**Hand-over after the visit to the rental firm**

They hire out palletising stations to packers of solar modules and want a six-axis robot arm on a pedestal, with a gripper for empty cartons. Each station moves several times a year and runs two shifts, often with new operators who drive it into its stops.

- **Load:** 210 kg at the tool face, tool included, with its centre 240 mm ahead and 270 mm aside. Other tools will follow, so the face is ISO 9409-1, 125 mm circle.
- **Reach:** 2.7 m from the upright axis to the wrist centre.
- **Motion:** 185° either way about the upright axis. The three main axes need at least 100°/s, the wrist axes 150°/s.
- **Cartons:** 1,800 x 950 x 1,050 mm, open at the top, up to 11 kg, held safely at 2 g.
- **Site:** packing halls at 5 to 40 °C with board dust; 400 V three-phase and 6 bar air. The conveyors need the robot's mounting face 800 mm above the floor. The station may stand on at most 1.25 x 1.25 m of floor.
- **Lifting:** no single lift above 1,250 kg, their depot crane's limit.
- **Abuse:** if a main axis runs away at full load and speed, something mechanical must stop it, and cheap parts must put it right.
- **Service:** a fitter must restore every axis's zero on site without surveying equipment. Worn cables at the wrist must come off without opening the arm.

The control cabinet comes from their present supplier and stands apart.

We would build 400 a year. The works cost should stay near €32,000 without the cabinet. We are a machine builder: we machine bought-in castings, weld and assemble. At this volume there is no money for casting dies, and we can't heat-treat aluminium castings ourselves.

---

**What 210 kg asks of each axis**

The load weighs 2,060 N. Axis 6 feels it 270 mm aside: 2,060 x 0.27 = 556 N m. At full stretch the load alone puts about 3,500 N m on axis 3. With the arm's own weight I estimate 5,400, 4,860, 1,100, 1,130 and 560 N m at rest on axes 2 to 6, once axis 2 is balanced. The cycloidal reducers chosen are rated for 6,400, 4,900, 1,600, 1,225 and 600 N m. Axis 1 carries no weight moment; its reducer is rated for 3,900 N m.

Acceleration draws on the reducers' start-and-stop rating, about 2.5 times that. Their main bearings also carry the joints, so the lower arm and the forearm each hang from one side without a second bearing; the tilting moments must still be checked against the reducer maker's ratings. The wrist's swing housing has a second bearing on its far arm.

Links of 350, 1,150 and 1,200 mm, with the forearm 170 mm above the elbow, reach 350 + 1,150 x sin 85° + 1,212 = 2,708 mm with the lower arm at its forward limit of 85°.

**Relieving the shoulder**

Unbalanced, axis 2 would hold about 11,100 N m. At 100°/s that is 19 kW, more than the 16 kW that the chosen motor gives for a stroke, and far above the reducer's rating.

A counterweight 0.8 m behind the shoulder would need 6,600 / (9.81 x 0.8) = 840 kg, which takes the arm past the crane limit. A coil spring with the force needed, 17 kN rising to 25 kN over 292 mm, would have to be stretched about 620 mm before its stroke began. That doesn't fit.

I choose an oil cylinder with two gas accumulators, inside a closed drum. Its 56 mm bore and 36 mm rod leave 1,445 mm², so 174 bar pulls 25 kN. With the arm 85° forward the lever is 262 mm, which gives 6.6 kN m. The pull passes through the shoulder axis when the arm is upright, where the drive alone can hold the stretched forearm and its load, 4,860 N m.

**Motors over the elbow**

Three wrist motors of 10.5 kg each, placed at the wrist, would add about 340 N m to axis 3, which has 40 N m to spare. They therefore sit over the elbow and drive three concentric shafts. Two drive through 40:22 toothed belts, and the inner shaft is coupled directly. Spiral mitre gears turn the corners in the wrist, and a short belt leads toward the last reducer.

The main motors give 30 N m and the wrist motors 9 N m. Through overall ratios of 257, 267, 252, 220, 240 and 155 that is 7,710, 8,010, 7,560, 1,980, 2,160 and 1,395 N m before losses. With a fifth lost, every axis still exceeds its load at rest. Top speeds are 123, 115, 112, 179, 172 and 219°/s. Axis 1 then asks 123 x 257 / 6 = 5,270 rpm of a motor that allows 5,300.

**Iron below, aluminium above**

Ten extra kilograms at 0.4 m use up axis 3's spare torque, so the forearm and wrist root are A356 aluminium, treated to T6 by the foundry. The forearm's waist is about 168 mm across with 14 mm walls. Axis 3's peak of 12,250 N m has fallen there to about 8,300 N m, and over 241 cm³ that is 34 MPa.

The base, column, lower arm and the two wrist housings are ductile iron. An aluminium lower arm would be lighter, but the balancer and the crane limit leave room for iron, so the cost aim decides. Its waist is 260 x 172 mm with 10 mm walls. With an estimated section modulus of 450 cm³, 12,250 N m gives 27 MPa. Both stresses are for bending by axis 3 alone: twist, side loads and notches must be added, and fatigue checked.

Welded links would need many seams, stress relief and the same machining. At 400 a year patterns for sand casting pay, and dies don't. Sand casting asks for draft, cored rooms and about 4 mm of stock on machined faces. The inner balancer boss is cored so that it doesn't freeze long after its wall.

The pedestal is different: straight tubes need no pattern. It is welded from S235, with 100 mm square legs, 100 x 80 mm rails and a 28 mm top. The top is faced and drilled after stress relief.

**Stopping an arm that turns more than once round**

Axis 1 turns through 370°, so a fixed lug would block its range. A lug on the column instead drags a sliding dog 111 mm either way along a 30 mm rod, until it meets a buffer on the base. Axes 2 and 3 have fixed lugs.

All six buffers on these axes are plain acetal cylinders that are crushed and replaced. Taking 85 MPa and crushing to half length, each absorbs 85 MPa x volume x ln 2:

- axis 1, 42 x 90 mm: 7.3 kJ against an estimated 7 kJ
- axis 2, 50 x 80 mm: 9.2 kJ against 6 kJ
- axis 3, 34 x 60 mm: 3.2 kJ against 2.5 kJ

**Finding zero on site**

Each axis has a threaded seat for a gauge cartridge, whose pin finds a notch in the neighbouring link. The wrist seats are small steel parts located by pins, which keep their setting.

**Cables through the middle**

Reducer 1 is hollow. A steel tube with an acetal liner leaves 80 mm for the cables. Thick multicore cables resist twisting, so power runs in fine-stranded single cores and resolver signals in thin screened pairs. The harness then passes inside the hollow lower arm and swings across to the forearm.

No motor wiring enters the wrist. Air and tool signals run outside it in a loop that unplugs at the forearm. Motor, data, tool and air connections meet in one closed box at the rear of the base.

**Holding a carton**

The gripper is a bolted frame of slotted aluminium profile, which needs no tooling and can be repaired with stock lengths. Eight suction cups of 95 N at a friction of 0.5 hold 380 N in shear, and two jaws pulled shut with 247 N each add 247 N. An 11 kg carton at 2 g asks 216 N.

**Bought, made and assembled**

Motors, reducers, mitre gears, bearings, seals, belts, accumulators and pneumatics are bought. Shafts, pins and sleeves are turned; most plates and covers are laser-cut.

The column and reducer 1 go into the base first, then the lower arm, balancer and forearm. The wrist's neck, with reducer 4 and the inner shaft, is built on a bench and bolted on. The swing housing and its gearing follow, and then the two outer drive shafts go in from behind. The finished arm is lifted by three eye bolts and set on the anchored pedestal with two pins and eight M24 bolts. This joint also splits the station into two lifts.

**Check against the brief**

The model that follows still has the smaller stop buffers. The larger ones asked for below must be drawn in before it is released.

- **210 kg at its offsets:** not shown; by estimate axis 3 is at 99% of its rating at rest, axis 6 at 93% and axis 5 at 92%. The moments must be worked out from the parts' masses, and a reducer enlarged if they exceed its rating. Reducer life in two-shift work is to be calculated, then tested.
- **Reach:** met, 2,708 mm against 2,700.
- **Rotation and speeds:** met, ±185°; the slowest main axis makes 112°/s against 100, and the slowest wrist axis 172°/s against 150. Axes 2 to 5 can't lift full load at full speed without pause: on axis 2, 5,400 N m at 115°/s is 10.8 kW, and its motor gives 5.5 kW continuously. The motors' mean load over a packing cycle at 40 °C has to be worked out.
- **Carton at 2 g:** met by calculation while the air lasts, with nearly three times the force needed; tipping asks 216 x 0.525 = 113 N m, and the upper cups hold 4 x 95 x 0.45 = 171 N m. Grip on dusty board is to be tested. Nothing in the model keeps the grip if the air fails: non-return valves and a reservoir must be added.
- **Tool face, 400 V and 6 bar:** met, with an 80 mm bore, and eleven M10 threads and a 10 mm dowel on the 125 mm circle; the motors are 400 V types, and the jaws' 247 N is reckoned at 6 bar.
- **5 to 40 °C and dust:** to be tested.
- **Mounting height:** met, 20 + 752 + 28 = 800 mm.
- **Floor space:** met, 1,100 mm square over the feet against 1,250. Each move needs sixteen new bonded anchors, whose load on the hall's floor has to be worked out.
- **Heaviest lift:** met by estimate, 1,070 kg for the arm; the pedestal is under 400 kg. One M16 and two M12 eye bolts would carry 700 + 2 x 340 = 1,380 kg only when loaded in that proportion. The arm therefore hangs from an M20 above the shoulder and two M16 on the balancer fork: at 1,200 kg the M20 can bear the whole arm, and at 700 kg each M16 nearly two thirds of it. The fork's walls, about 33 mm thick, are too thin for an M16's 35 mm collar, so a cast boss thickens each to 41 mm there. These ratings hold for a straight pull, so the arm needs a lifting beam, which with its slings may weigh 1,250 - 1,070 = 180 kg. The first arm must be weighed at each eye bolt and its lifting points proof-loaded.
- **Runaway stop:** not met as drawn. With the drives cut off, axis 1 has only about 4% in hand, and axis 3 hardly any when the load's weight drives it on. A motor that still pushed at peak torque could overload the buffers of any of the three axes. All six must be enlarged to absorb that push and the load's weight too, with a margin and no loss of range, but axis 2's forward one must not crush further than now, or the balancer's piston could strike the cylinder head. Their size and the strength of the lugs behind them have to be worked out, then crash-tested.
- **Zeroing on site:** met in layout; its accuracy is to be tested.
- **Wrist cables:** met; they unplug outside the arm. Near the ends of axes 4 and 6 they bend more tightly than usual, as the arm's harness does at the elbow near the ends of axis 3, so both are wear parts, and longer loops or moved clamps must bring the bends within the cable maker's limit.
- **€32,000:** not costed; suppliers' prices and our machining hours must be added up before release. Sand castings, iron where weight allows, bought gearing and stock profiles serve it.

Two more points are open. The wrist's cross-shaft bearings last an estimated 24,000 h in palletising, but only 7,900 h at axis 6's full rating. The rental firm has yet to say what life it needs there; larger bearings may have to be drawn in. The column's skirt is thick under the balancer fork and may hold a shrinkage void, so the foundry must plan its feeding there, and the first casting is to be sectioned.

design.py (build123d, millimetres) builds the pieces and their assembly, and ends with product, the parts list, where each made piece names the folder of its shop programs. Its other words: bodies: what moves as one, the first standing still; joins: how the copies of a body hold; joints: a tree, each at 0 in the pose drawn; loops: pins that close a linkage; couples: gears, screws, belts and cables; followers: pushed along until they touch; order: each copy with the way it comes from, and how far; show: about six seconds of the product at work; stands: false if it is held, hung or bolted down; mounted: what a wall, door or bench holds; pushed: stays until it is moved on; bends: pressed aside as the other moves; yearly: how many are made in a year; spec: the ratings, loads, sizes and flows of such a product; drives: what moves each axis; tools: tool points with their payload; unit: two parts of one bought reducer or screw; harnesses: wires and cables with their ends, holds and runs, cut to length; tolerances: datums, sizes and fits that matter, by piece. Part 1 of 5:

FILE: design.py
"""Six-axis palletising robot, 210 kg and 2.7 m, on a pedestal, with a frame gripper for cartons.

Each link is drawn in its own frame: x forward, y to the robot's left, z up, with the lower arm upright and the forearm level.
"""
import functools
import math
from bisect import bisect
from collections import defaultdict
from contextlib import contextmanager
from itertools import accumulate
from typing import NamedTuple

from build123d import *


X, Y, Z = Vector(1, 0, 0), Vector(0, 1, 0), Vector(0, 0, 1)
PITCH = {3: 0.5, 4: 0.7, 5: 0.8, 6: 1, 8: 1.25, 10: 1.5, 12: 1.75, 16: 2, 20: 2.5, 24: 3}
CLEARANCE = {3: 3.4, 4: 4.5, 5: 5.5, 6: 6.6, 8: 9, 10: 11, 12: 13.5, 16: 17.5, 20: 22, 24: 26}
SCREW_HEADS = {3: 5.5, 4: 7, 5: 8.5, 6: 10, 8: 13, 10: 16, 12: 18, 16: 24}
BUTTON_HEADS = {5: 9.5, 6: 10.5, 8: 14}
SCREW_KEYS = {3: 2.5, 4: 3, 5: 4, 6: 5, 8: 6, 10: 8, 12: 10, 16: 14}
PLAY, TIGHT, SHRINK = 0.04, 0.02, 0.07  # off a spigot; on a pressed seat; on a shrunk one
ROOMY = 0.06  # on a milled bore that takes a bought spigot
LEAD_IN = 0.8  # chamfer at the mouth of each fitting bore
MILLED = ("face", "pocket", "bore", "back", "groove", "undercut")
GLANDS = {2: (2.5, 1.55), 3: (4, 2.3)}  # width and depth for each cord: 23% squeeze, 80% fill
LIGHT_CIRCLIPS = {30: (31, 27.5, 1.5), 95: (97.2, 90.4, 2)}  # SB series: groove, free edge, thickness
CIRCLIPS = {15: (14.3, 17.8, 1), 17: (16.2, 20.8, 1), 32: (30.3, 37.5, 1.5), 40: (37.5, 47, 1.75), 62: (65, 54, 2), 68: (71, 60, 2.5), **LIGHT_CIRCLIPS}  # DIN 471 and 472


def facing(point, way):
    """The plane through a point that looks along an axis; its x is the next axis."""
    return Plane(origin=point, x_dir=Y if abs(way.X) > 0.9 else Z if abs(way.Y) > 0.9 else X, z_dir=way)


def on(point, way):
    """The place of a piece whose z points along an axis."""
    return facing(point, way).location


def spots(point, way, offsets):
    return [facing(point, way).from_local_coords((u, v, 0)) for u, v in offsets]


def polar(radius, angle):
    return radius * math.cos(math.radians(angle)), radius * math.sin(math.radians(angle))


def ring(point, way, circle, count, start=0):
    return spots(point, way, [polar(circle / 2, start + 360 * k / count) for k in range(count)])


def corners(u, v):
    return [(u, v), (-u, v), (-u, -v), (u, -v)]


def oblong(length, width, radius, u=0, v=0):
    """The corner circles of a rounded rectangle."""
    return [(u + a, v + b, radius) for a, b in corners(length / 2 - radius, width / 2 - radius)]


class Cut(NamedTuple):
    """A machined feature. Kinds: drill, blind (it ends in the drill's point), ream, tap, tap through, bore (a fit), face, back (a face
    behind a flange), groove (in a face), undercut (in a bore), and pocket (the hull of its points, with a diameter for each)."""
    kind: str
    way: Vector  # toward the tool
    points: list  # at the mouth
    d: float
    depth: float
    cored: float = 0  # diameter that is open already
    keep: float = 0  # diameter of a spigot left standing
    pitch: float = 0  # if not coarse

    def at(self, place):
        return self._replace(way=(place * Pos(self.way)).position - place.position, points=[(place * Pos(p)).position for p in self.points])


class Bolts(NamedTuple):
    """A pattern of screws; the points lie on the face of the tapped piece."""
    way: Vector  # toward the heads
    points: list
    d: int
    grip: float
    length: int
    at = Cut.at

    def piece(self):
        return f"Screw M{self.d}x{self.length}"

    def heads(self, above=0):
        return [Vector(p) + self.way * (self.grip + above) for p in self.points]

    def tapped(self, through=0):
        depth = through or math.ceil(self.length - self.grip + 2 * PITCH[self.d])
        return Cut("tap through" if through else "tap", self.way, self.points, self.d, depth)

    def clear(self):
        return Cut("drill", self.way, self.heads(), CLEARANCE[self.d], self.grip)

    def clear_from_joint(self):
        return Cut("drill", -self.way, self.points, CLEARANCE[self.d], self.grip)


class Seal(NamedTuple):
    """An O-ring between two faces; the point lies on the face that holds it."""
    way: Vector
    points: list
    bore: int
    cord: int
    at = Cut.at

    def groove(self):
        width, depth = GLANDS[self.cord]
        return Cut("groove", self.way, self.points, self.bore + 2 * width, depth, keep=self.bore)

    def seat(self, depth, cored=0):
        """The bore for a spigot, with a step at its mouth for the ring."""
        step = self.groove()._replace(kind="face", keep=0, cored=cored)
        return [step, Cut("bore", self.way, [Vector(p) - self.way * step.depth for p in self.points], self.bore + ROOMY, depth - step.depth, cored)]


class Round(NamedTuple):
    """A turned shape along z: steps of (diameter, z at which it ends), outside and inside."""
    start: float
    outer: list
    bore: list = ()
    grooves: list = ()  # (diameter, from, to), outside
    recesses: list = ()  # the same, inside
    chamfer: float = 0.5


class Reducer(NamedTuple):
    """A cycloidal reducer: z = 0 is the input side of its flange, and the output looks along +z."""
    body: float
    flange: float
    thick: float
    back: float
    out: float
    carrier: float
    sun: float
    case_bolts: Bolts
    output_bolts: Bolts
    gear: Round


class Motor(NamedTuple):
    """A servomotor: z = 0 is its flange's face, and the shaft looks along +z."""
    frame: float
    length: float
    spigot: float
    shaft: float
    key: tuple
    bolts: Bolts
    amps: float  # at rated torque
    plug: int  # size of its power plug
    core: float  # mm2 of a phase


class Stop(NamedTuple):
    """End stops about y: a nose on the lower arm crushes a buffer that is screwed into a cast lug. Angles run from x toward z."""
    radius: float
    y: float
    width: float  # of nose and lugs, along the radius
    nose: tuple  # its angle on the lower arm, and half the angle that it takes up
    ends: tuple  # the angles that it reaches on the other link, at the ends of the range
    buffer: Round

    def frame(self, s):
        """At the middle of the lower (-1) or the upper (1) buffer, which lies along z."""
        half = math.degrees(math.atan(self.buffer.outer[-1][1] / (2 * self.radius - self.buffer.outer[-1][0])))
        return Rot(0, -self.ends[s > 0] - s * (self.nose[1] + OVERRUN + half), 0) * Pos(self.radius, self.y, 0)

    def seat(self, s):
        """On the lug's face, which leans by the draft."""
        return self.frame(s) * Pos(0, 0, s * self.buffer.outer[-1][1] / 2) * Rot(90 + s * (90 + DRAFT), 0, 0)

    def lug(self, s, *tail):
        """Circles round a lug: its face's corners, then those of its tail, as (outward, behind the face, radius)."""
        circles = [(10 - self.width / 2, 10, 10), (self.width / 2 - 10, 10, 10), *tail]
        return [(p.X, p.Z, r) for u, v, r in circles[::s] for p in [(self.frame(s) * Pos(u, 0, s * (self.buffer.outer[-1][1] / 2 + v))).position]]

    def nose_circles(self):
        near, far = self.radius - self.width / 2 + 10, self.radius + self.width / 2 - 10
        return [(*polar(r, self.nose[0] + s * (self.nose[1] - math.degrees(10 / r))), 10) for r, s in ((near, -1), (far, -1), (far, 1), (near, 1))]

    def threads(self):
        return [Cut("tap", Z, [(0, 0, 0)], self.buffer.outer[0][0], 4 - self.buffer.start).at(self.seat(s)) for s in (-1, 1)]


def keyseat(d, z, key):
    """A DIN 6885 seat in a shaft along z, on its +x side."""
    width, _, length, sunk = key
    return Cut("pocket", X, [(d / 2, 0, z + s * (length - width) / 2) for s in (-1, 1)], (width, width), sunk)


def ring_groove(bore, z):
    """The groove for a 2 mm O-ring on a spigot, squeezed 20% by the bore."""
    return bore - 3.2, z - 1.35, z + 1.35


def clip_groove(d, face, way):
    """The groove for a circlip that lies against a face, on its +z (1) or -z (-1) side."""
    groove, _, thick = CIRCLIPS[d]
    return groove, *sorted((face, face + way * (thick + 0.1)))


def set_screw_hole(bore, hub, z):
    """An M6 thread through a hub, a quarter turn from its key."""
    return Cut("tap through", Y, [(0, hub / 2, z)], 6, (hub - bore) / 2 + 1)


def port(point, way, d, depth, seat, stock=8, through=False, pitch=0):
    """A spot face with a tapped hole in it."""
    return [Cut("face", way, [Vector(point) + way * stock], seat, stock),
            Cut("tap through" if through else "tap", way, [point], d, depth, pitch=pitch)]


def mating(dowel_holes, play=0.05):
    """The same holes in the piece on the other side of the joint."""
    return dowel_holes._replace(way=-dowel_holes.way, d=dowel_holes.d + play)


def gauge_hole(point, way, wall):
    """The thread for a zeroing cartridge, and the hole for its stem."""
    return [Cut("tap", way, [point], 12, 16), Cut("drill", way, [point], 10.3, wall)]


def notch(point, way):
    """The hollow whose deepest point a zeroing cartridge finds."""
    return Cut("blind", way, [Vector(point) + way * 2], 8, 4)


# ---- Axes
PEDESTAL_HEIGHT = 800
SHOULDER = Vector(350, 0, 675)
LOWER_ARM, FOREARM, FOREARM_RISE, HAND = 1150, 1200, 170, 215
POSE = (-11, 29, -25, -72, -11.5, 71.5)
RANGES = ((-185, 185), (-50, 85), (-210, 65), (-350, 350), (-125, 125), (-350, 350))
ZEROING = (0, 0, 60, 0, 0, 0)  # where each cartridge stands over its notch
SPEEDS = (123, 115, 112, 179, 172, 219)
RATIOS = (257, 267, 252, 220, 240, 155)
TORQUES = ((3900, 9800), (6400, 16000), (4900, 12250), (1600, 4000), (1225, 3060), (600, 1500))  # rated and peak, N m
# At rest the full load asks 0, 5400, 4860, 1100, 1130 and 560 N m of them; A2 would ask 11100 without the balancer.

# ---- Reducers, motors, keys and bearings
PILOT = 6  # depth to which a carrier enters its link
WRIST_SCREWS = (10, 30, 75)  # degrees from axis 5: a straight driver passes the wrist's tongue
REDUCERS = {
    1: Reducer(400, 470, 30, 45, 85, 330, 140, Bolts(Z, ring((0, 0, 0), Z, 436, 18, 10), 16, 30, 55),
               Bolts(Z, ring((0, 0, 85), Z, 280, 12, 15), 16, 28, 50), Round(-49, [(140, -10)], [(106, -10)])),
    2: Reducer(350, 410, 30, 50, 85, 290, 48, Bolts(Z, ring((0, 0, 0), Z, 382, 18, 10), 16, 30, 55),
               Bolts(Z, ring((0, 0, 85), Z, 250, 16, 11.25), 16, 35, 60), Round(-70, [(48, -5)], [(32 + TIGHT, -20), (0, -5)])),
    3: Reducer(275, 325, 24, 40, 72, 225, 48, Bolts(Z, ring((0, 0, 0), Z, 301, 16, 11.25), 12, 24, 50),
               Bolts(Z, ring((0, 0, 72), Z, 192, 16, 11.25), 12, 30, 50), Round(-60, [(48, 5)], [(32 + TIGHT, -10), (0, 5)])),
    4: Reducer(196, 236, 20, 30, 55, 165, 56, Bolts(Z, ring((0, 0, 0), Z, 216, 12, 15), 10, 20, 40),
               Bolts(Z, [p for angle in WRIST_SCREWS for s in (1, -1) for p in ring((0, 0, 55), Z, 144, 2, s * angle)], 10, 18, 35),
               Round(-40, [(56 - PLAY, 0), (50, 54)], [(44, 54)], [ring_groove(56, -36)])),
    5: Reducer(180, 220, 18, 25, 50, 146, 28, Bolts(-Z, ring((0, 0, 18), Z, 204, 12, 15), 8, 24, 40),
               Bolts(-Z, ring((0, 0, 50), Z, 112, 3, 50) + ring((0, 0, 50), Z, 112, 3, 70), 12, 64.5, 80),
               Round(-30, [(15, -26), (28, 25), (40, 44), (32 + TIGHT, 70)], grooves=[clip_groove(32, 66, 1)])),
    6: Reducer(160, 200, 14, 20, 40, 125, 30, Bolts(Z, ring((0, 0, 0), Z, 181, 12, 15), 8, 14, 25),
               Bolts(Z, ring((0, 0, 40), Z, 102, 12, 15), 8, 11, 25), Round(-35, [(15 + TIGHT, -15), (30, 0)], grooves=[clip_groove(15, -32.5, -1)])),
}
REDUCER_PINS = 40
REDUCER_LAYERS = dict(planets=(0, 0.12), hold=(0.14, 0.3), disc=(0.32, 0.45), second=(0.47, 0.6), output=(0.62, 1))  # shares of its height
# Their windings give 70 and 50 V per 1000 rpm: 369, 358, 329, 328, 344 and 283 V at the axes' top speeds, out of 400.
MAIN_MOTOR = Motor(180, 290, 130, 32, (10, 8, 40, 5), Bolts(-Z, ring((0, 0, 0), Z, 200, 4, 45), 12, 18, 35), 26, 40, 10)
WRIST_MOTOR = Motor(130, 225, 110, 22, (6, 6, 28, 3.5), Bolts(-Z, ring((0, 0, 0), Z, 145, 4, 45), 8, 12, 25), 11, 23, 4)
MOTOR_SHAFT, MOTOR_SOCKET = 58, 18  # lengths
MOTOR_SEAL = Seal(-Z, [(0, 0, 0)], 150, 3)
CASE_SEALS = {n: Seal(Z, [(0, 0, 0)], r.body, 3 if n < 4 else 2) for n, r in REDUCERS.items()}
CARRIER_SEALS = {n: Seal(-Z, [(0, 0, REDUCERS[n].out)], bore, 3 if n < 4 else 2) for n, bore in enumerate((230, 215, 150, 110, 126, 66), 1)}
TIE_BRIDGE = Pos(-MAIN_MOTOR.frame / 2, 0, -205)
SMALL_KEY, LONG_KEY, TUBE_KEY = (5, 5, 12, 3), (5, 5, 16, 3), (4, 4, 16, 2.5)  # width, height, length, depth in the shaft
BEARINGS = {6202: (15, 35, 11), 6903: (17, 30, 7), 6007: (35, 62, 14), 6908: (40, 62, 12), 6909: (45, 68, 12), 6012: (60, 95, 18), 6916: (80, 110, 16)}
NEEDLE_BEARING, NEEDLES = (17, 23, 12), (2, 23)  # HK 1712; diameter and number of its needles
INPUT_SEAL, NECK_SEAL, INNER_SEAL = (50, 72, 8), (42, 62, 8), (17, 30, 7)  # DIN 3760
CLAMP_SPAN, CLAMP_HEIGHT, HOSE_CLAMP_SPAN, HOSE_CLAMP_HEIGHT, CLAMP_WIDTH = 66, 66, 33, 36, 30  # DIN 3015 blocks
POST_HEIGHT = 50
TRUNK, CONDUIT, DRESS = 42, 33, 15  # bores of the cable entry and the clamps
PLUG_THREAD, SMALL_PLUG_THREAD = dict(d=16, pitch=1.5), dict(d=12, pitch=1)
LONG_GAUGE, MIDDLE_GAUGE, SHORT_GAUGE = 116, 80, 24  # stems of the zeroing cartridges, whose pins reach 15 further
EARTH_BOLT = Bolts(Z, [(0, 0, 0)], 6, 0, 10)
SHEAR_DOWEL, GAUGE_DOWEL = (12, 24), (4, 20)
SPRING_PIN = dict(wall=2.5, slot=1.4)  # ISO 8752: the shear dowels are slotted, so they grip holes that are made apart
DOWEL_POSITION = 0.04  # the zone for the gauge holder's dowel holes
CARRIER_5_DOWELS = Cut("ream", -Z, ring((0, 0, REDUCERS[5].out), Z, 108, 3), SHEAR_DOWEL[0], 12.5)  # they back the screws' friction in an emergency stop
GASKET, SQUEEZED = 1.5, 1.2  # free and fitted thickness of the covers' rubber


def clamp_bolts(place, under, length, span=CLAMP_SPAN, height=CLAMP_HEIGHT):
    """The two screws of a clamp whose cable runs along y."""
    return Bolts(Z, [(s * span / 2, 0, 0) for s in (-1, 1)], 6, under + height - 7, length).at(place)


def motor_seat(place, wall):
    """Bore, O-ring groove and blind threads for a main motor on a gear room."""
    cuts = Cut("bore", -Z, [(0, 0, 0)], MAIN_MOTOR.spigot + ROOMY, wall, cored=115), MOTOR_SEAL.groove(), MAIN_MOTOR.bolts.tapped()._replace(depth=20)
    return [cut.at(place) for cut in cuts]


# ---- End stops. An acetal buffer is crushed to half its length, from 85 MPa on, and is renewed after a crash:
# they take 7.3, 9.2 and 3.2 kJ on A1, A2 and A3, which carry 7, 6 and 2.5 kJ at full load, reach and speed.
OVERRUN, DRAFT = 1.5, 2  # degrees from the end of a range to its buffer; of cast pads
SHOULDER_STOP = Stop(241, 117, 58, (-45, 8.5), (-45 - RANGES[1][1], -45 - RANGES[1][0]), Round(-20, [(20, 0), (50, 80)], grooves=[(16.4, -5, 0)], chamfer=1.5))
SHOULDER_HORN = [(-7, 58, 26), (-54, 102, 10)]
ELBOW_STOP = Stop(215, 169, 50, (-75, 7.5), (285 + RANGES[2][0], -75 + RANGES[2][1]), Round(-18, [(16, 0), (34, 60)], grooves=[(13, -4, 0)], chamfer=1.5))
# A1 turns more than once round: a lug on the skirt drags a dog along a greased rod in the base, up to a buffer on a cast horn at either end.
# The buffers lie in line with the lug, so the rod only guides
DOG, DOG_ENDS, DOG_AT, DOG_TRAVEL, DOG_ROD = (70, 80), (-24, 87), Vector(-308, 0, 229), 111, 30
DOG_BORE = Cut("bore", Y, [(0, DOG[1] / 2, 0)], DOG_ROD + 0.2, DOG[1] + 0.5)
STOP_BUFFER = Round(-18, [(16, 0), (42, 90)], grooves=[(13, -4, 0)], chamfer=1.5)
HORN_FACE, HORN_TOP = DOG_TRAVEL + DOG[1] / 2 + STOP_BUFFER.outer[-1][1], DOG_AT.Z + DOG_ENDS[1]
STOP_BUFFER_SEATS = [((-316, s * HORN_FACE, 295), -s * Y) for s in (1, -1)]  # just outside the lug's circle
STOP_HOUSING = [(-285, 263, 56), (-330, 220, 52), (-330, -220, 52), (-285, -263, 56)]
ROD_PLATE = (DOG[0], 50, 20)
TROUGH = (DOG[0] + 0.4, 2 * (HORN_FACE - 10), 10.5)
ROD_JOURNAL, ROD_HALF = 25, TROUGH[1] / 2 - 0.2  # the rod's shoulders keep its plates at the ends of the trough
STOP_ROD = Round(-ROD_HALF, [(ROD_JOURNAL, ROD_PLATE[2] - ROD_HALF), (DOG_ROD, ROD_HALF - ROD_PLATE[2]), (ROD_JOURNAL, ROD_HALF)])
STOP_COVER, STOP_COVER_Y = (128, 36, 10), HORN_FACE - 22
STOP_COVER_BOLTS = Bolts(Z, [(s * 49, -5, 0) for s in (1, -1)], 10, STOP_COVER[2], 30)
SKIRT_LUG, SKIRT_LUG_WIDTH = [(246, 292, 12), (314, 292, 12), (306, 312, 20), (246, 350, 12)], 70

# ---- Harness bracket: an angle with a clamp on its long leg
BRACKET = dict(width=90, foot=50, leg=160, thick=6, radius=6)
BRACKET_BOLTS = Bolts(Z, [(32, s * 25, 0) for s in (-1, 1)], 8, BRACKET["thick"], 16)
BRACKET_CLAMP = Plane(origin=(0, 0, 142), x_dir=Y, z_dir=-X).location

# ---- Pedestal
PEDESTAL, PEDESTAL_TOP, PEDESTAL_HOLE = 980, 28, 420
TUBE = 100
LEG_TUBE, BEAM_TUBE = (TUBE, TUBE, 10, 15), (TUBE, 80, 8, 12)  # sides, wall and corner; the beams' welds lie outside the base bolts
LEG_AT = 430
FOOT, FOOT_THICK, ANCHOR_AT = 240, 20, 88
LEG_LENGTH = PEDESTAL_HEIGHT - PEDESTAL_TOP - FOOT_THICK
BEAM_LENGTH, BEAM_AT = 2 * LEG_AT - TUBE, LEG_AT + (TUBE - BEAM_TUBE[1]) / 2

# ---- Base
BASE_FOOT, BASE_FOOT_THICK, BASE_BODY, BASE_CORNER, BASE_HEIGHT, BASE_WALL, BASE_FLARE = 830, 30, 750, 200, 262, 11, 5
BASE_WELL, BASE_DECK, BASE_ROOF = 500, (159, 196), 20
DECK_RELIEF = 1.5  # milled off the cast deck, under the turning case of reducer 1
BASE_WINDOW, BASE_WINDOW_HEIGHT = (170, 72), 148
STOCK = 4  # on cast faces that are machined
TOOLING = 6.6  # holes by which a casting is screwed to its fixture
BASE_BOLTS = Bolts(Z, [(u, v, 0) for u, v in corners(375, 305) + corners(305, 375)], 24, 26, 50)
BASE_PINS = [(0, 396, 0), (0, -396, 0)]
PAD_X, BOX_Z = -385, 142
BOX = dict(width=300, height=190, depth=116, thick=2, radius=2)
BOX_FRAME, BOX_OPENING = (356, 204, 4), (264, 148)
BOX_AT = on((PAD_X - BOX_FRAME[2] - BOX["depth"], 0, BOX_Z), X)
BOX_BOLTS = Bolts(-X, spots((PAD_X, 0, BOX_Z), X, corners(166, 70)), 6, BOX_FRAME[2], 16)
REDUCER_1 = on((0, 0, 275), -Z)
PEDESTAL_CUTS = [BASE_BOLTS.tapped(PEDESTAL_TOP), Cut("ream", Z, BASE_PINS, 16, 16)]
BASE_TOOLING = Cut("drill", Z, spots(Z * BASE_HEIGHT, Z, corners(195, 290)), TOOLING, BASE_ROOF)
BASE_EYES = spots(Z * (BASE_HEIGHT + 3), Z, corners(125, 292))  # threads for four M16 eye bolts
TROUGH_TOP = DOG_AT + Z * ROD_PLATE[1] / 2
TROUGH_RIM = Vector(DOG_AT.X, 0, BASE_HEIGHT + STOCK)
TROUGH_DRAINS = Cut("blind", Z, spots(TROUGH_RIM, Z, corners(TROUGH[0] / 2 - 4, TROUGH[1] / 2 - 4)), 16, 82)  # they also clear its corners
STOP_COVERS = [Pos(TROUGH_TOP) * Rot(0, 0, angle) * Pos(0, STOP_COVER_Y, 0) for angle in (0, 180)]
TROUGH_BOLTS = STOP_COVER_BOLTS._replace(points=[p for place in STOP_COVERS for p in STOP_COVER_BOLTS.at(place).points])
BASE_DRAIN, BASE_EARTH = (82, 0, 162), on((-100, 0, 162), -Z)
NOTCH_1 = Vector(-250, 272, HORN_TOP)
GAUGE_1 = NOTCH_1 + Z * (MIDDLE_GAUGE + 8)
BASE_CUTS = [
    BASE_TOOLING, TROUGH_DRAINS, TROUGH_BOLTS.tapped(),
    *[Cut("pocket", Z, spots((DOG_AT.X, s * (STOP_COVER_Y + 1), HORN_TOP), Z, corners(62, 10)), (22,) * 4, HORN_TOP - TROUGH_TOP.Z) for s in (1, -1)],
    Cut("pocket", Z, spots(TROUGH_RIM, Z, [c[:2] for c in oblong(*TROUGH)]), (2 * TROUGH[2],) * 4, TROUGH_RIM.Z - TROUGH_TOP.Z + ROD_PLATE[1], cored=TROUGH[1]),
    *[Cut("tap", way, [seat], STOP_BUFFER.outer[0][0], 4 - STOP_BUFFER.start) for seat, way in STOP_BUFFER_SEATS],
    *[cut for point in BASE_EYES for cut in port(point, Z, 16, BASE_ROOF + 4, 52, HORN_TOP - point.Z, through=True)],
    Cut("pocket", -Z, [(u, v, -STOCK) for u, v in corners(380, 380)], (80,) * 4, STOCK, cored=660),
    Cut("face", -Z, [(0, 0, 158)], 320, STOCK, cored=90),
    REDUCERS[1].output_bolts.at(REDUCER_1).clear(),
    Cut("ream", -Z, BASE_PINS, 16.05, 18),
    Cut("face", Z, [(0, 0, BASE_DECK[1])], REDUCERS[1].body + 10, DECK_RELIEF, cored=90),
    Cut("bore", Z, [(0, 0, BASE_DECK[1] - DECK_RELIEF)], REDUCERS[1].carrier + ROOMY, PILOT - DECK_RELIEF, cored=90), CARRIER_SEALS[1].at(REDUCER_1).groove(),
    Cut("face", Z, [(0, 0, 190)], 200, 3, cored=90), Cut("tap through", -Z, [BASE_DRAIN], depth=25, **PLUG_THREAD),  # oil sump
    Cut("face", Z, [(0, 0, 187)], 104, 27, cored=90),
    Cut("bore", Z, [(0, 0, 187)], 120, 13, cored=104),
    EARTH_BOLT.at(BASE_EARTH).tapped(), notch(NOTCH_1, Z),
    Cut("face", Z, BASE_BOLTS.heads(6), 48, 6), BASE_BOLTS.clear(),
    BOX_BOLTS.tapped(),
]

# ---- Connector box, in its own frame: a welded tray, shut toward the base by a gasketed plate with a sealed cable entry
BOARD, BOARD_THICK, BOARD_AT, BOARD_HOLES = (156, 136), 1.6, (-42, 0, 10), corners(72, 62) + corners(23, 62) + [(72, 0), (-72, 0)]
RESOLVER_SOCKETS, DATA_SOCKET = [(46 * k, s * 57) for s in (1, -1) for k in (-1, 0, 1)], (62, 0)
BOX_BACK, BOX_BACK_AT = (292, 176, 4), Pos(0, 0, BOX["depth"] + BOX_FRAME[2])
BOX_BACK_BOLTS = Bolts(Z, [(u, v, 0) for u, v in corners(135, 81) + corners(45, 81) + [(139, 0), (-139, 0)]], 5, BOX_BACK[2] + SQUEEZED, 12)
CABLE_ENTRY, ENTRY_WINDOW, ENTRY_AT = (90, 146, 18), (60, 112), Pos(55, 0, 0)
ENTRY_BOLTS = Bolts(Z, [(u, v, 0) for u, v in corners(36, 65)], 5, CABLE_ENTRY[2], 25)
MOTOR_INLET, MOTOR_INLET_WINDOW = (65, 0), (36, 112)  # heavy-duty housing, size 24 B
INLET_BOLTS = Bolts(-Z, [(MOTOR_INLET[0] + u, v, 0) for u, v in corners(16, 65)], 4, 5, 12)
DATA_INLET, TOOL_INLET, AIR_INLET, EARTH_STUD = (112, 50), (112, 12), (112, -20), (112, -52)

# ---- Column
SKIRT, SKIRT_BOTTOM, SKIRT_STOCK, SKIRT_FLUTES, DECK, DECK_THICK = 530, 275, 5.5, 18, 380, 30
CHEEK = [(320, 75, 236, -130, 110, 3, 0), (400, 76, 350, -135, 92, 3.5, 0), (480, 84, 465, -130, 72, 4.5, 0),
         (570, 100, 555, -124, 66, 5, 0), (640, 113, 582, -120, 66, 5, 0), (675, 115, 585, -120, 66, 5, 0)]
CHEEK_FACE, CHEEK_FLOOR, CROWN = 70, -20, SHOULDER + (0, -18, 229.5)
DISH, NECK_POCKET = [(SHOULDER.X, SHOULDER.Z, 212), (158, 428, 44), (275, 428, 44)], [(150, 432, 42), (296, 430, 27), (140, 470, 28)]
TRUNNION = Vector(-450, 230, 675)
FORK = [(-450, 675, 64), (-238, 347, 25), (-30, 347, 25), (-40, 485, 40)]  # circles (x, z, radius) round the balancer's fork
FORK_GAP, FORK_OUTER, FORK_INNER, FORK_BOSS = (22, 404), 436, -8, 66
BOSS_CORE = 42  # the inner trunnion's boss is cast hollow, so that it freezes with the fork's wall
PINION = dict(module=2.5, teeth=22)
CENTRE_WHEEL_TEETH = 102
MOTOR_1_ANGLE = 240
MOTOR_1_OFFSET = PINION["module"] * (PINION["teeth"] + CENTRE_WHEEL_TEETH) / 2
MOTOR_1 = Rot(0, 0, MOTOR_1_ANGLE) * on((MOTOR_1_OFFSET, 0, DECK), -Z)
MOTOR_2 = on(SHOULDER + Y * CHEEK_FLOOR, Y) * Rot(0, 0, 90)
REDUCER_2 = on(SHOULDER + Y * CHEEK_FACE, Y)
COLUMN_EYES = [(CROWN + Y * 36, 20), (TRUNNION + (0, -221, 72), 16), (TRUNNION + (0, 185, 72), 16)]  # three eye bolts hang it level
COLUMN_POST = Pos(25, 150, DECK) * Rot(0, 0, 3)  # it aims past the axis, so that the two cable sets lie side by side in the tube
TUBE_BOLTS = Bolts(Z, ring((0, 0, 0), Z, 113, 4, 15), 5, 6, 16)
TRUNNION_BOLTS = Bolts(Z, ring((0, 0, 0), Z, 66, 4, 45), 6, 8, 20)
TRUNNION_PINS = on((TRUNNION.X, FORK_OUTER - STOCK, TRUNNION.Z), Y), on((TRUNNION.X, FORK_INNER, TRUNNION.Z), -Y)
DECK_PLUGS = [(-150, 95, DECK), (55, -165, DECK)]  # filler and vent
COLUMN_PLUGS = [*[(p, Z, DECK_THICK + 2) for p in DECK_PLUGS], *[(SHOULDER + (0, CHEEK_FLOOR, s * 118), -Y, 36) for s in (-1, 1)]]
ARM_NOSE = (X * SHOULDER_STOP.radius).rotate(Axis.Y, -SHOULDER_STOP.nose[0])
ARM_GAUGE = ARM_NOSE.normalized() * 221
NOTCH_2 = SHOULDER + ARM_GAUGE + Y * 72
CRADLE_DRAINS = Cut("drill", Z, [(x, y, DECK + 3) for x, y in ((-245, 150), (-235, 210), (-210, 272), (-130, 278), (-40, 285))], TOOLING, 70)
DECK_TOOLING = Cut("drill", Z, [Vector(p) + Z * 8 for p in DECK_PLUGS], TOOLING, DECK_THICK + 8)
CHEEK_TOOLING = Cut("drill", Y, [(158, 18, 465), (285, 18, 428), (165, 18, 420)], TOOLING, 22)
COLUMN_CUTS = [
    CRADLE_DRAINS, CHEEK_TOOLING, *gauge_hole(GAUGE_1, Z, 80), notch(NOTCH_2, Y),
    Cut("face", -Z, [(0, 0, SKIRT_BOTTOM - SKIRT_STOCK)], SKIRT + 6, SKIRT_STOCK, cored=385),
    *CASE_SEALS[1].at(REDUCER_1).seat(26, 385),
    REDUCERS[1].case_bolts.at(REDUCER_1).tapped(),
    Cut("face", Z, [MOTOR_1.position + Z * 8], 236, 8, cored=115), Cut("pocket", Z, [(10, -208, DECK + STOCK), (160, -188, DECK + STOCK)], (76, 36), STOCK),
    Cut("face", Z, [(0, 0, DECK + 8)], 130, 8, cored=85), Cut("face", Z, [COLUMN_POST.position + Z * 8], 96, 8),  # in this order no rapid move passes the cheek
    Cut("face", Z, [CROWN + Z * 6], 150, 6),  # the column stands on this flat while its skirt is bored
    *motor_seat(MOTOR_1, DECK_THICK + 1),
    Cut("bore", Z, [(0, 0, DECK)], 100, DECK_THICK + 1, cored=85), TUBE_BOLTS.at(Pos(0, 0, DECK)).tapped(),
    clamp_bolts(COLUMN_POST, POST_HEIGHT, 120).tapped(),
    Cut("face", Y, [SHOULDER + Y * (CHEEK_FACE + 8)], 414, 8, cored=335),
    *CASE_SEALS[2].at(REDUCER_2).seat(52, 335),
    REDUCERS[2].case_bolts.at(REDUCER_2).tapped(),
    *[cut.at(Pos(SHOULDER)) for cut in SHOULDER_STOP.threads()],
    *[cut for point, d in COLUMN_EYES for cut in port(point, Z, d, 2 * d - 3, 4 * d)],
    Cut("face", -Y, [SHOULDER + Y * (CHEEK_FLOOR - STOCK)], 280, STOCK, cored=115),
    *motor_seat(MOTOR_2, 36),
    *[cut.at(pin) for pin, depth, cored in zip(TRUNNION_PINS, (38, FORK_BOSS - FORK_INNER + 2), (0, BOSS_CORE - STOCK))
      for cut in (Cut("face", Z, [(0, 0, 6)], 88, 6), Cut("bore", Z, [(0, 0, 0)], 50, depth, cored), TRUNNION_BOLTS.tapped())],
    *[cut for point, way, depth in COLUMN_PLUGS for cut in port(point, way, depth=depth, seat=28, through=True, **PLUG_THREAD)],
]
CABLE_TUBE = Round(-215, [(100 - PLAY, 0), (126, 6)], [(88, 6)], [ring_groove(100, -10)], chamfer=1.5)
TUBE_LINER = Round(-224, [(87, -30), (88.1, 6), (100, 14)], [(80, 14)], chamfer=1.5)  # the cables slide on it
PINION_BLANK = Round(0, [(60, 28), (46, 50)], [(32, 50)])
PINION_SET_SCREW = set_screw_hole(32, 46, 39)

# ---- Lower arm: rows of (z, x from and to, y from and to, fullness, parting)
ARM_PARTING = 268
ARM = [(*row, ARM_PARTING) for row in (
    (-200, -200, 200, 152, 346, 6), (50, -204, 202, 152, 347, 6), (200, -180, 183, 153, 350, 5), (400, -149, 151, 158, 354, 4),
    (650, -130, 131, 166, 356, 3.6), (850, -130, 130, 182, 354, 3.6), (1000, -146, 146, 206, 350, 4.5),
    (1100, -164, 164, 219, 346, 5.5), (1318, -168, 168, 221, 345, 6))]
ARM_ROOM = [(*row, ARM_PARTING + 12) for row in (
    (60, -176, 176, 200, 326, 4.5), (150, -170, 172, 198, 331, 4.5), (260, -155, 158, 167, 338, 4.5), (400, -138, 140, 169, 343, 4),
    (650, -120, 121, 176, 346, 3.6), (850, -120, 120, 192, 344, 3.6), (950, -120, 120, 214, 338, 3.6),
    (1020, -118, 118, 254, 331, 4), (1110, -108, 108, 262, 329, 4))]
ELBOW = Vector(0, 0, LOWER_ARM)
ARM_FOOT_FACE, ARM_FOOT_FLOOR, ARM_HEAD_FACE, ARM_HEAD_FLOOR = 149, 190, 216, 252
ARM_SCOOP = [(0, 0, 160), (-45, -200, 140), (150, -150, 150)]
ARM_RECESS = 260
LUG, LUG_FACES = Vector(-270, 0, 0), (258, 332)
HUB_FACE, HUB_BACK = 150, 80
REDUCER_3 = on((0, HUB_FACE, 0), Y)
ARM_POST = Plane(origin=(0, ARM_FOOT_FLOOR, 80), x_dir=X, z_dir=Y).location
ARM_BRACKET = on((0, ARM_HEAD_FLOOR, LOWER_ARM + 18), Y)
ARM_EARTH = on((-60, ARM_FOOT_FLOOR, 10), Y)
GAUGE_2, GAUGE_3 = ARM_GAUGE + Y * (ARM_FOOT_FLOOR + STOCK), Vector(160, HUB_BACK, -80)
EYE_PIN_AT = on(LUG + Y * LUG_FACES[1], Y)
ARM_TOOLING = Cut("drill", Y, [(-26, 305, LOWER_ARM + 171), (26, 305, LOWER_ARM + 171), ARM_GAUGE + Y * 200, (-216, 338, 0)], TOOLING, 85)
ARM_CUTS = [
    ARM_TOOLING, *gauge_hole(GAUGE_2, Y, 106), notch(ELBOW + GAUGE_3.rotate(Axis.Y, ZEROING[2]) + Y * (LONG_GAUGE + 5), -Y),
    Cut("face", -Y, [(0, ARM_FOOT_FACE - STOCK, 0)], 344, STOCK, cored=276),
    Cut("bore", -Y, [(0, ARM_FOOT_FACE, 0)], REDUCERS[2].carrier + ROOMY, PILOT, cored=200), CARRIER_SEALS[2].at(on((0, CHEEK_FACE, 0), Y)).groove(),
    Cut("face", -Y, [ELBOW + Y * (ARM_HEAD_FACE - 12)], 284, 12, cored=210),
    Cut("bore", -Y, [ELBOW + Y * ARM_HEAD_FACE], REDUCERS[3].carrier + ROOMY, PILOT, cored=135), CARRIER_SEALS[3].at(Pos(ELBOW) * REDUCER_3).groove(),
    Cut("face", Y, [(0, ARM_FOOT_FLOOR + STOCK, 0)], 280, STOCK), REDUCERS[2].output_bolts.at(on((0, CHEEK_FACE, 0), Y)).clear(),
    Cut("face", Y, [ELBOW + Y * (ARM_HEAD_FLOOR + STOCK)], 218, STOCK), REDUCERS[3].output_bolts.at(Pos(ELBOW) * REDUCER_3).clear(),
    clamp_bolts(ARM_POST, POST_HEIGHT, 120).tapped(), BRACKET_BOLTS.at(ARM_BRACKET).tapped(), EARTH_BOLT.at(ARM_EARTH).tapped(),
    *[cut.at(EYE_PIN_AT) for cut in (Cut("face", Z, [(0, 0, 8)], 86, 8, cored=36), Cut("bore", Z, [(0, 0, 0)], 50.4, 3, cored=50), TRUNNION_BOLTS.tapped())],
    Cut("bore", -Y, [LUG + Y * LUG_FACES[0]], 50, 79),
    Cut("tap", Z, [(0, ARM_PARTING, LOWER_ARM + 185)], 16, 30),  # for an eye bolt
]

# ---- Balancer: the origin lies between the trunnions, and z points to the rod's eye
# Filled to 120 bar with the arm upright, it pulls 17 kN; at the end of its 292 stroke 174 to 203 bar, 25 to 29 kN, 6.6 kN m or more on A2.
# With the forward buffer crushed, at 96 degrees, the piston has gone 49 further and still stands 10 short of the head.
BALANCER_BAR = 227
DRUM, DRUM_ENDS, DRUM_SHEET, CAP_CORNER, CAP_DEPTH = 308, (-172, 350), 2, 22, 44
DRUM_LENGTH = DRUM_ENDS[1] - DRUM_ENDS[0] - 2 * (CAP_CORNER + DRUM_SHEET)
DRUM_START = DRUM_ENDS[0] + CAP_CORNER + DRUM_SHEET
DRUM_HOLE, CAP_HOLE = 58, 44
FRONT_CAP_BORE, REAR_CAP_BORE = DRUM + 0.1, DRUM + 0.6  # welded on; slipped on
DRUM_CUTS = [Cut("face", s * X, [(s * (DRUM / 2 + 1), 0, -DRUM_START)], DRUM_HOLE, 7) for s in (1, -1)]
HEAD_X, HEAD = 283, (110, 236, 65)
ACCUMULATOR, ACCUMULATOR_AT = (110, 160), 94
TIE_RODS = corners(42, 22)  # class 8.8, nuts at 55 N m: 100 kN against the oil's 53, and 165 MPa on the barrel's shoulders
BONDED_SEALS, BONDED_THICK = {12: (12.7, 18), 18: (18.7, 26)}, 1.5  # bore and outside for each port's thread
CAP_BOLTS = Bolts(Z, ring((0, 0, 0), Z, 80, 4, 45), 6, DRUM_SHEET, 10)
HEAD_PORTS = [(0, s * 60, HEAD[2]) for s in (1, -1)]  # gauge and filling valve, which stand outside the front cap
CAP_CUTS = [CAP_BOLTS._replace(way=-Z).clear()]
FRONT_CAP_CUTS = [*CAP_CUTS, Cut("drill", -Z, [(u, v, -DRUM_SHEET) for u, v, _ in HEAD_PORTS], 24, DRUM_SHEET)]
BARREL = Round(-158, [(68 - PLAY, 35), (76, HEAD_X), (68 - PLAY, HEAD_X + 12)], [(56, HEAD_X + 12)], grooves=[ring_groove(68, HEAD_X + 5.5)])
END_PLUG = Round(-12, [(100, 0), (56 + 3 * TIGHT, 30)])
END_PLUG_CUTS = [CAP_BOLTS.at(on((0, 0, END_PLUG.start), -Z)).tapped(-END_PLUG.start), Cut("drill", -Z, [(0, 0, END_PLUG.start)], 8, 42)]
PIVOT = dict(bore=40, sphere=53, outside=62, inner=28, outer=22)  # spherical plain bearing GE 40, and the widths of its rings
YOKE_END, YOKE_SEAT = 140, 115
YOKE = Round(-YOKE_END, [(76, -70), (100, 70), (76, YOKE_END)],
             [(PIVOT["outside"] - TIGHT, -YOKE_SEAT), (56, -110), (0, 110), (56, YOKE_SEAT), (PIVOT["outside"] - TIGHT, YOKE_END)], chamfer=1)
YOKE_CUTS = [*[Cut("pocket", s * X, spots((s * 50, 0, 0), X, corners(35, 47)), (50,) * 4, 15) for s in (1, -1)],
             Cut("bore", X, [(35, 0, 0)], 68, 71), Cut("drill", X, [(35, v, u) for u, v in TIE_RODS], CLEARANCE[12], 70)]
ROD_D, BUSH_AT, ROD_SEAL_AT, WIPER_AT = 36, 29, 49, 61  # the bush runs in the oil, behind seal and wiper
HEAD_CUTS = [
    Cut("bore", -Z, [(0, 0, 0)], 68, 12.5), Cut("face", -Z, [(0, 0, 12.5)], 54, BUSH_AT - 12.5), Cut("bore", -Z, [(0, 0, BUSH_AT)], 46, ROD_SEAL_AT + 8 - BUSH_AT),
    Cut("bore", Z, [(0, 0, HEAD[2])], 44, HEAD[2] - WIPER_AT), Cut("face", Z, [(0, 0, WIPER_AT)], ROD_D + 0.4, 5),
    Cut("tap", -Z, [(u, v, 0) for u, v in TIE_RODS], 12, 22),
    Cut("tap", -Z, [(0, s * ACCUMULATOR_AT, 0) for s in (-1, 1)], 18, 20, pitch=1.5),
    *[cut for s in (-1, 1) for cut in (Cut("drill", s * Y, [(0, s * HEAD[1] / 2, 24)], 8, 96), Cut("tap", s * Y, [(0, s * HEAD[1] / 2, 24)], 12, 14, pitch=1))],
    Cut("drill", Z, HEAD_PORTS, 6, 40), Cut("tap", Z, HEAD_PORTS, 12, 14, pitch=1),
    CAP_BOLTS.at(Pos(0, 0, HEAD[2])).tapped(),
]
ROD_BUSH = Round(-3, [(50, 0), (46 + 2 * TIGHT, ROD_SEAL_AT - BUSH_AT)], [(ROD_D + 0.1, ROD_SEAL_AT - BUSH_AT)])  # pressed in, it keeps 0.06 of play
PISTON = Round(-18, [(56 - 2 * PLAY, 36)], grooves=[(46, -2, 6), (45.3, 14, 18.2)])  # for a U-cup, and the buffer seal that shields it
PISTON_THREAD = Cut("tap", Z, [(0, 0, 36)], 24, 41)  # blind, so that no oil passes along it
PISTON_KEY_HOLES = Cut("blind", -Z, ring((0, 0, PISTON.start), Z, 38, 2), 6, 6)
CHROME = 0.02
ROD_SHOULDER = 535
PISTON_ROD = Round(0, [(24, 36), (ROD_D - 2 * CHROME, ROD_SHOULDER), (24, ROD_SHOULDER + 32)], grooves=[(19.6, 30, 36), (19.6, ROD_SHOULDER, ROD_SHOULDER + 6)], chamfer=1.5)
EYE, EYE_NECK, EYE_THICK = [(0, 0, 45), (-76, 16, 10), (-76, -16, 10)], 86, 40
EYE_SEAT = (EYE_THICK - PIVOT["outer"]) / 2
EYE_CLIP = clip_groove(PIVOT["outside"], EYE_THICK - EYE_SEAT, 1)
EYE_CUTS = [Cut("bore", Z, [(0, 0, EYE_THICK)], PIVOT["outside"] - TIGHT, EYE_THICK - EYE_SEAT), Cut("face", Z, [(0, 0, EYE_SEAT)], 56, EYE_SEAT + 0.5),
            Cut("undercut", Z, [(0, 0, EYE_CLIP[2])], EYE_CLIP[0], EYE_CLIP[2] - EYE_CLIP[1]), Cut("tap", -X, [(-EYE_NECK, 0, EYE_THICK / 2)], 24, 37)]
PIN_SEAT = PIVOT["bore"] - TIGHT  # g6
OUTER_PIN = Round(-90, [(PIN_SEAT, -61.8), (50 - PLAY, 0), (80, 8)], chamfer=1)
INNER_PIN = Round(-126, [(PIN_SEAT, -97.8), (50 - PLAY, 0), (80, 8)], chamfer=1)
EYE_PIN = Round(-124, [(PIN_SEAT, -86.5), (50 - PLAY, 0), (80, 8)], grooves=[clip_groove(40, -117.5, -1)], chamfer=1)  # the eye floats 1.5 each way


# ---- Forearm: rows of (x, z from and to, y from and to, fullness, parting) about axis 4
FORE = [(203, -150, 210, -144, 144, 7, 0), (290, -150, 210, -144, 144, 6, 0), (370, -128, 180, -126, 126, 3.4, 0),
        (450, -96, 112, -97, 97, 2.3, 0), (530, -84, 84, -84, 84, 2, 0), (610, -91, 91, -91, 91, 2, 0),
        (700, -113, 113, -113, 113, 2, 0), (759, -118, 118, -118, 118, 2, 0)]
HUB_MIDDLE = 115
HUB = [(0, -180, 180, 83, 147, 9), (30, -178, 183, 83, 147, 9), (110, -150, 206, 82, 147, 8), (200, -74, 220, 76, 147, 7),  # about axis 3
       (290, -8, 228, 58, 147, 6), (345, 36, 230, 45, 134, 4), (405, 110, 225, 35, 92, 3)]
HUB_POCKET, LUG_POCKET = [(191, -26, 21), (238, 16, 25)], [(152, 154, 25), (168, 114, 23)]
HAUNCH, HAUNCH_AT = [(0, -10), (76, -10), (76, 0), (38, 0, 50), (0, 130)], (204, HUB_BACK + 2, 36)  # blends the belt case's floor into the hub
HAUNCH_CORE = [(96, 58, 14)]  # a nose of the belt case's core, which thins the haunch where it carries least
MOTOR_3_SEAT, LUG_FILLET = 260, 5
BELT_ROOM = [(222, -134, 198, -131, 131, 5.5, 0), (255, -134, 198, -131, 131, 5.5, 0), (292, -132, 196, -130, 130, 5, 0)]
BELT_WAY = [(0, 205), (50, 205), (64, 213, 4), (64, 219, 4), (68, 223), (0, 223)]  # a cored recess, through which the belts pass behind the large pulleys
FORE_ROOM = [(328, -127, 186, -123, 123, 4.2, 0), (370, -113, 160, -111, 111, 3.3, 0), (450, -79, 93, -82, 82, 2.3, 0),
             (530, -70, 70, -70, 70, 2, 0), (610, -78, 78, -78, 78, 2, 0), (670, -90, 90, -90, 90, 2, 0), (718, -80, 80, -80, 80, 2, 0)]
MOTOR_FACE, ROOT_FACE, ROOT_LENGTH, ROOT_D = 200, 755, 150, 236
BELT_MOTOR, BELT_SLIDE = (69, 138), 1.5  # beside and above axis 4; its way to each side, for the belt's tension
MOTOR_3 = on((0, HUB_BACK, 0), Y) * Rot(0, 0, -90)
WRIST_MOTORS = {n: on((MOTOR_FACE, y, FOREARM_RISE + z), X) for n, (y, z) in ((4, (-BELT_MOTOR[0], BELT_MOTOR[1])), (5, BELT_MOTOR), (6, (0, 0)))}
ROOT_AT = on((ROOT_FACE, 0, FOREARM_RISE), X)
ROOT_WEB = (46, 718, 733)  # hole and faces of a cast web by which it is bolted to its fixture; it is bored away last
WEB_BORE = Cut("face", X, [ROOT_AT.position - X * 7], 112, 33, cored=ROOT_WEB[0] - 2)
ROOT_CIRCLE, ROOT_RING = 156, (178, 134, 6)  # a steel ring spreads the heads' load on the aluminium
ROOT_BOLTS = Bolts(Z, ring((0, 0, 0), Z, ROOT_CIRCLE, 12, 15), 10, 20 + ROOT_RING[2], 50)
ROOT_DOWELS = Cut("ream", Z, ring((0, 0, 0), Z, ROOT_CIRCLE, 2), SHEAR_DOWEL[0], 12.5)
ROOT_SEALS = [Seal(Z, [(0, 0, 0)], bore, 2) for bore in (132, 180)]  # on both sides of the screws, whose heads lie in oil
BELT_COVER, BELT_HATCH, BELT_COVER_AT = (84, 170, 3), (48, 128, 12), Pos(260, 0, FOREARM_RISE + 214)
BELT_COVER_BOLTS = Bolts(Z, [(u, v, 0) for u in (-34, 34) for v in (-72, 0, 72)], 5, BELT_COVER[2] + SQUEEZED, 12)
FORE_POST = Pos(445, 0, FOREARM_RISE + 162)
SIDE_POST = Plane(origin=(250, -146, FOREARM_RISE + 90), x_dir=Z, z_dir=-Y).location
HUB_PLUGS = [(-112, HUB_BACK, 0), (0, HUB_BACK, -112)]
HUB_DRAINS = Cut("drill", Y, [(191, 114, -26), (240, 114, 10)], TOOLING, 50)
HUB_TOOLING = Cut("drill", -Y, [(x, HUB_BACK, z) for x, z in (polar(163, angle) for angle in (67.5, 135, 202.5, 270))], TOOLING, 76)
BELT_WAYS = {n: (WRIST_MOTORS[n].position - WRIST_MOTORS[6].position).normalized() for n in (4, 5)}

BEARING_4_X, BEARING_5_X = 302, 259  # rear faces of the outer shafts' bearings
BEARING_4_CLIP = clip_groove(95, BEARING_4_X, -1)
FOREARM_CUTS = [
    HUB_DRAINS, HUB_TOOLING, Cut("face", -Y, [GAUGE_3 - Y * STOCK], 27, STOCK), *gauge_hole(GAUGE_3, -Y, 70),
    Cut("face", Y, [(0, HUB_FACE + STOCK, 0)], 340, STOCK, cored=260),
    *CASE_SEALS[3].at(REDUCER_3).seat(41, 260), REDUCERS[3].case_bolts.at(REDUCER_3).tapped(),
    *ELBOW_STOP.threads(),
    Cut("face", -Y, [(0, HUB_BACK - STOCK, 0)], MOTOR_3_SEAT, STOCK, cored=115),
    *motor_seat(MOTOR_3, 30), Cut("tap through", -Y, HUB_PLUGS, depth=29, **PLUG_THREAD),
    Cut("pocket", -X, spots((MOTOR_FACE - 6, 0, FOREARM_RISE + BELT_MOTOR[1]), X, corners(120, 52)), (50,) * 4, 6),
    Cut("pocket", -X, spots((MOTOR_FACE - 6, 0, FOREARM_RISE + 20), X, corners(49, 72)), (50,) * 4, 6),
    *[Cut("pocket", -X, [WRIST_MOTORS[n].position + way * s * BELT_SLIDE for s in (1, -1)], (WRIST_MOTOR.spigot + 0.2,) * 2, 23, cored=98) for n, way in BELT_WAYS.items()],
    Cut("bore", -X, [WRIST_MOTORS[6].position], WRIST_MOTOR.spigot + ROOMY, 23, cored=98), *[WRIST_MOTOR.bolts.at(place).tapped() for place in WRIST_MOTORS.values()],
    Cut("face", -X, [(288, 0, FOREARM_RISE)], 108, 6, cored=84), Cut("bore", -X, [(294, 0, FOREARM_RISE)], BEARINGS[6012][1] - TIGHT, 26, cored=84),
    Cut("undercut", -X, [(BEARING_4_CLIP[1], 0, FOREARM_RISE)], BEARING_4_CLIP[0], BEARING_4_X - BEARING_4_CLIP[1]),
    Cut("face", X, [ROOT_AT.position + X * 6], 246, 6, cored=104), Cut("bore", X, [ROOT_AT.position], 125, 7, cored=104), ROOT_BOLTS.at(ROOT_AT).tapped(),
    *[seal.at(ROOT_AT).groove() for seal in ROOT_SEALS], ROOT_DOWELS.at(ROOT_AT),
    Cut("pocket", Z, spots(BELT_COVER_AT.position + Z * 8, Z, corners(30, 75)), (50,) * 4, 8), BELT_COVER_BOLTS.at(BELT_COVER_AT).tapped(),
    Cut("pocket", Z, spots(FORE_POST.position + Z * 8, Z, corners(26, 15)), (50,) * 4, 8), clamp_bolts(FORE_POST, 0, 70).tapped(),
    Cut("face", -Y, [SIDE_POST.position - Y * STOCK], 128, STOCK), clamp_bolts(SIDE_POST, 0, 70).tapped(20),
]
ROOT_CLAMP = Plane(origin=(ROOT_D / 2, 0, 95), x_dir=Y, z_dir=X).location
ROOT_PLUGS = [((3 - ROOT_D / 2, 0, 40), -X), ((ROOT_D / 2 - 3, 0, 40), X)]
STRAP, STRAP_AT, GAUGE_4 = (128, 24, 8), Plane(origin=(-ROOT_D / 2 - 2, 0, 159), x_dir=Z, z_dir=-X).location, 52
STRAP_FOOT = -41
STRAP_PAD = STRAP_AT * Pos(STRAP_FOOT, 0, 0)
STRAP_BOLTS = Bolts(Z, [(STRAP_FOOT + s * 7, 0, 0) for s in (-1, 1)], 6, STRAP[2], 20)
STRAP_DOWELS = Cut("ream", Z, [(STRAP_FOOT + s * 17, 0, 0) for s in (-1, 1)], GAUGE_DOWEL[0], 12.5)
ROOT_SPIGOT = Cut("face", -Z, [(0, 0, -PILOT)], 246, PILOT, keep=125 - PLAY)
ROOT_SEAT = CASE_SEALS[4].at(Pos(0, 0, ROOT_LENGTH)).seat(32)
ROOT_FLOOR, ROOT_SEAL_BORE = Cut("face", Z, [(0, 0, 26)], 180, 6), Cut("bore", Z, [(0, 0, 20)], 80, 9, cored=70)
ROOT_TURNED = [Cut("face", -Z, [(0, 0, -PILOT - STOCK)], 246, STOCK), ROOT_SPIGOT, Cut("face", Z, [(0, 0, ROOT_LENGTH + STOCK)], 246, STOCK), *ROOT_SEAT, ROOT_FLOOR, ROOT_SEAL_BORE]
ROOT_HOLES = [ROOT_BOLTS.clear_from_joint(), mating(ROOT_DOWELS), REDUCERS[4].case_bolts.at(Pos(0, 0, ROOT_LENGTH)).tapped()]
ROOT_CUTS = [
    Cut("face", X, [ROOT_CLAMP.position + X * STOCK], 64, STOCK), clamp_bolts(ROOT_CLAMP, 0, 40, HOSE_CLAMP_SPAN, HOSE_CLAMP_HEIGHT).tapped(),
    *[cut for point, way in ROOT_PLUGS for cut in port(point, way, depth=25, seat=28, stock=4, through=True, **PLUG_THREAD)],
    Cut("face", -X, [STRAP_PAD.position - X * STOCK], 56, STOCK), STRAP_BOLTS.at(STRAP_AT).tapped(), STRAP_DOWELS.at(STRAP_AT),
]

# ---- Wrist drive, with z measured along the forearm from axis 3
BELT_WIDTH, BELT_BACK, BELT_5_X, BELT_4_X = 20, 2.2, 225, 255  # HTD 8M
LARGE_PULLEY_TEETH, SMALL_PULLEY_TEETH = 40, 22
BELT_RATIO = LARGE_PULLEY_TEETH / SMALL_PULLEY_TEETH  # shafts 4 and 5 reach 3610 and 3780 rpm
HTD_GROOVES = {40: (3.6, 2.63, 7, 1), 22: (3.3, 2.68, 11, 0.87), 36: (2.2, 1.6, 5, 0.5)}  # ISO 13050 H8M, the last H5M: depth, root radius, flare of each flank, tip radius
LARGE_RIM, SMALL_RIM = [(100.5, 22), (106, 25)], [(54.65, 22), (60, 25)]  # teeth and flange
MOTOR_PULLEYS = {n: Round(0, [*SMALL_RIM, (44, length)], [(22, length)]) for n, length in ((4, 52), (5, 40))}
PULLEY_5 = Round(0, [*LARGE_RIM, (51, 35)], [(45 - SHRINK, 35)])
PULLEY_4 = Round(0, [*LARGE_RIM, (76, 46), (69, 48)], [(68 - TIGHT, 17), (60 - TIGHT, 48)], recesses=[clip_groove(68, 5, -1)])  # steel, so its bearing stays tight when warm
PULLER_THREADS = Cut("tap", -Z, ring((0, 0, 0), Z, 83, 4, 45), 6, 12)  # for the handle that sets a large pulley, and the puller that draws it
HAND_BELT, HAND_BELT_Y, HAND_PULLEY_TEETH = (25, 1.7), 87.5, 36  # HTD 5M: width and back; it bears 450 N, and A6's peak asks 420
HAND_PULLEY = Round(0, [(56.15, HAND_BELT[0] + 2)], [(15, HAND_BELT[0] + 2)], chamfer=0.3)
SPLINE_ANGLE = 25
SPLINE_4, SPLINE_5 = 52, 40  # teeth, module 1
# The gaps between the shafts are dry, and their splines greased: the root seal, the input seal and an O-ring in shaft 4's mouth keep reducer 4's oil in,
# and the neck seal and the inner seal the wrist's. No lip runs faster than 11.4 m/s.
SHAFT_4 = Round(273, [(60 + TIGHT, 320), (64, 755), (60, 873)], [(50, 863), (56, 873)], recesses=[(55, 826, 832)])
SHAFT_5 = Round(224, [(45 + TIGHT, 271), (48, 816)], [(38, 292), (35, 770), (36, 782), (38, 816)], recesses=[(43, 782, 788)])
# On shaft 6 a needle bearing takes the mitre gear's radial force, and a ball bearing its thrust: over 30000 h at rated torque and top speed.
BEARING_6_X, BEARING_6_END, NECK_BEARING_X = 782, 789, 969
BEARING_6_CLIPS = [clip_groove(17, BEARING_6_X, -1), clip_groove(17, BEARING_6_END, 1)]
SHAFT_6 = Round(261, [(17 - PLAY, BEARING_6_X), (17.01, BEARING_6_END), (17, FOREARM - 36), (15.01, FOREARM - 16)],
                grooves=[clip_groove(15, FOREARM - 18.5, 1), *BEARING_6_CLIPS], chamfer=0.3)
COUPLING = Round(222, [(35, 290)], [(22, 259), (17, 290)])
PULLEY_SET_SCREW, COUPLING_SET_SCREW = set_screw_hole(22, 44, 32), set_screw_hole(22, 35, 240)
SPLINE_RELIEF = (37, 818, 836)
WRIST_TUBE = Round(772, [(36 - 2 * PLAY, 790), (42, NECK_BEARING_X), (40 + TIGHT, NECK_BEARING_X + 12), (37, FOREARM - 76), (35 + TIGHT, FOREARM - 62), (32 + TIGHT, FOREARM - 36)],
                   [(30 - TIGHT / 2, BEARING_6_END), (26, BEARING_6_END + 3), (20, FOREARM - 49), (NEEDLE_BEARING[1] - TIGHT, FOREARM - 36)],
                   [clip_groove(32, FOREARM - 40, 1), SPLINE_RELIEF], [clip_groove(30, BEARING_6_X, -1)])
NECK_SLEEVE = Round(960, [(92, 968), (76 + TIGHT, 1020), (74, FOREARM - 62)], [(62 - TIGHT, NECK_BEARING_X + 12), (56, FOREARM - 76), (62 - TIGHT, FOREARM - 62)],
                    [ring_groove(76, 990)])
SHAFT_KEYS = {"Drive shaft 4": [(60, 290, TUBE_KEY)], "Drive shaft 5": [(45, 237, TUBE_KEY)],
              "Drive shaft 6": [(17, 276, LONG_KEY), (15, FOREARM - 27, SMALL_KEY)], "Wrist tube": [(32, FOREARM - 52, LONG_KEY)],
              "Cross shaft": [(15, 27, SMALL_KEY)], "Reducer 5 input": [(32, 54, LONG_KEY)], "Reducer 6 input": [(15, -24, SMALL_KEY)]}
MITRE_TEETH, SPIRAL = 22, 20  # at this spiral angle the thrust keeps each gear on its shim, whichever way it turns
SHIM, SHIMS = 0.5, {32: 40, 15: 17.5}  # picked in steps of 0.05 for the contact pattern; outside diameter for each shaft
LARGE_MITRE = (3, [(16, 40), (21, 40), (21, 28.1), (26.1, 23), (35.1, 30.9), (25, 41), (25, 58), (20.5, 58), (20.5, 62 - SHIM), (16, 62 - SHIM)])
SMALL_MITRE = (2, [(7.5, 18.5), (12.8, 18.5), (16.7, 14.6), (23.4, 20.6), (14, 30), (14, 34), (8.9, 34), (8.9, 36 - SHIM), (7.5, 36 - SHIM)])

# ---- Wrist, about the point where its axes meet
NECK = [(-226, -57, 57, -57, 57, 2, 0), (-175, -51, 51, -55, 55, 2.4, 0), (-135, -48, 48, -54, 54, 2.8, 0), (-20, -48, 48, -54, 54, 3, 0)]
TONGUE, TONGUE_HALF, FORK_HALF = 136, 56, 60
REDUCER_4 = on((ROOT_FACE + ROOT_LENGTH - FOREARM, 0, 0), X)
REDUCER_5 = on((0, -106, 0), Y)
REDUCER_6 = on((155, 0, 0), X)
FRONT_SHAFT, BELT_FLOOR, COVER_FACE, COVER_THICK, COVER_EDGE = 104, 84, 102, 22, 6
CROSS_SEAT, CROSS_SHOULDERS = BEARINGS[6202][1] - TIGHT / 2, (36 + BEARINGS[6202][2], BELT_FLOOR - BEARINGS[6202][2])  # of a cross shaft's bearings
JOURNAL = Round(36, [(50 - PLAY, TONGUE_HALF), (80 + TIGHT, BELT_FLOOR)], [(CROSS_SEAT, CROSS_SHOULDERS[0]), (28, CROSS_SHOULDERS[1]), (CROSS_SEAT, BELT_FLOOR)],
                [ring_groove(50, 49)])
FRONT_SLEEVE = Round(36, [(49, 48), (50 + SHRINK, 74), (54, BELT_FLOOR)], JOURNAL.bore)  # tight only between its bearings
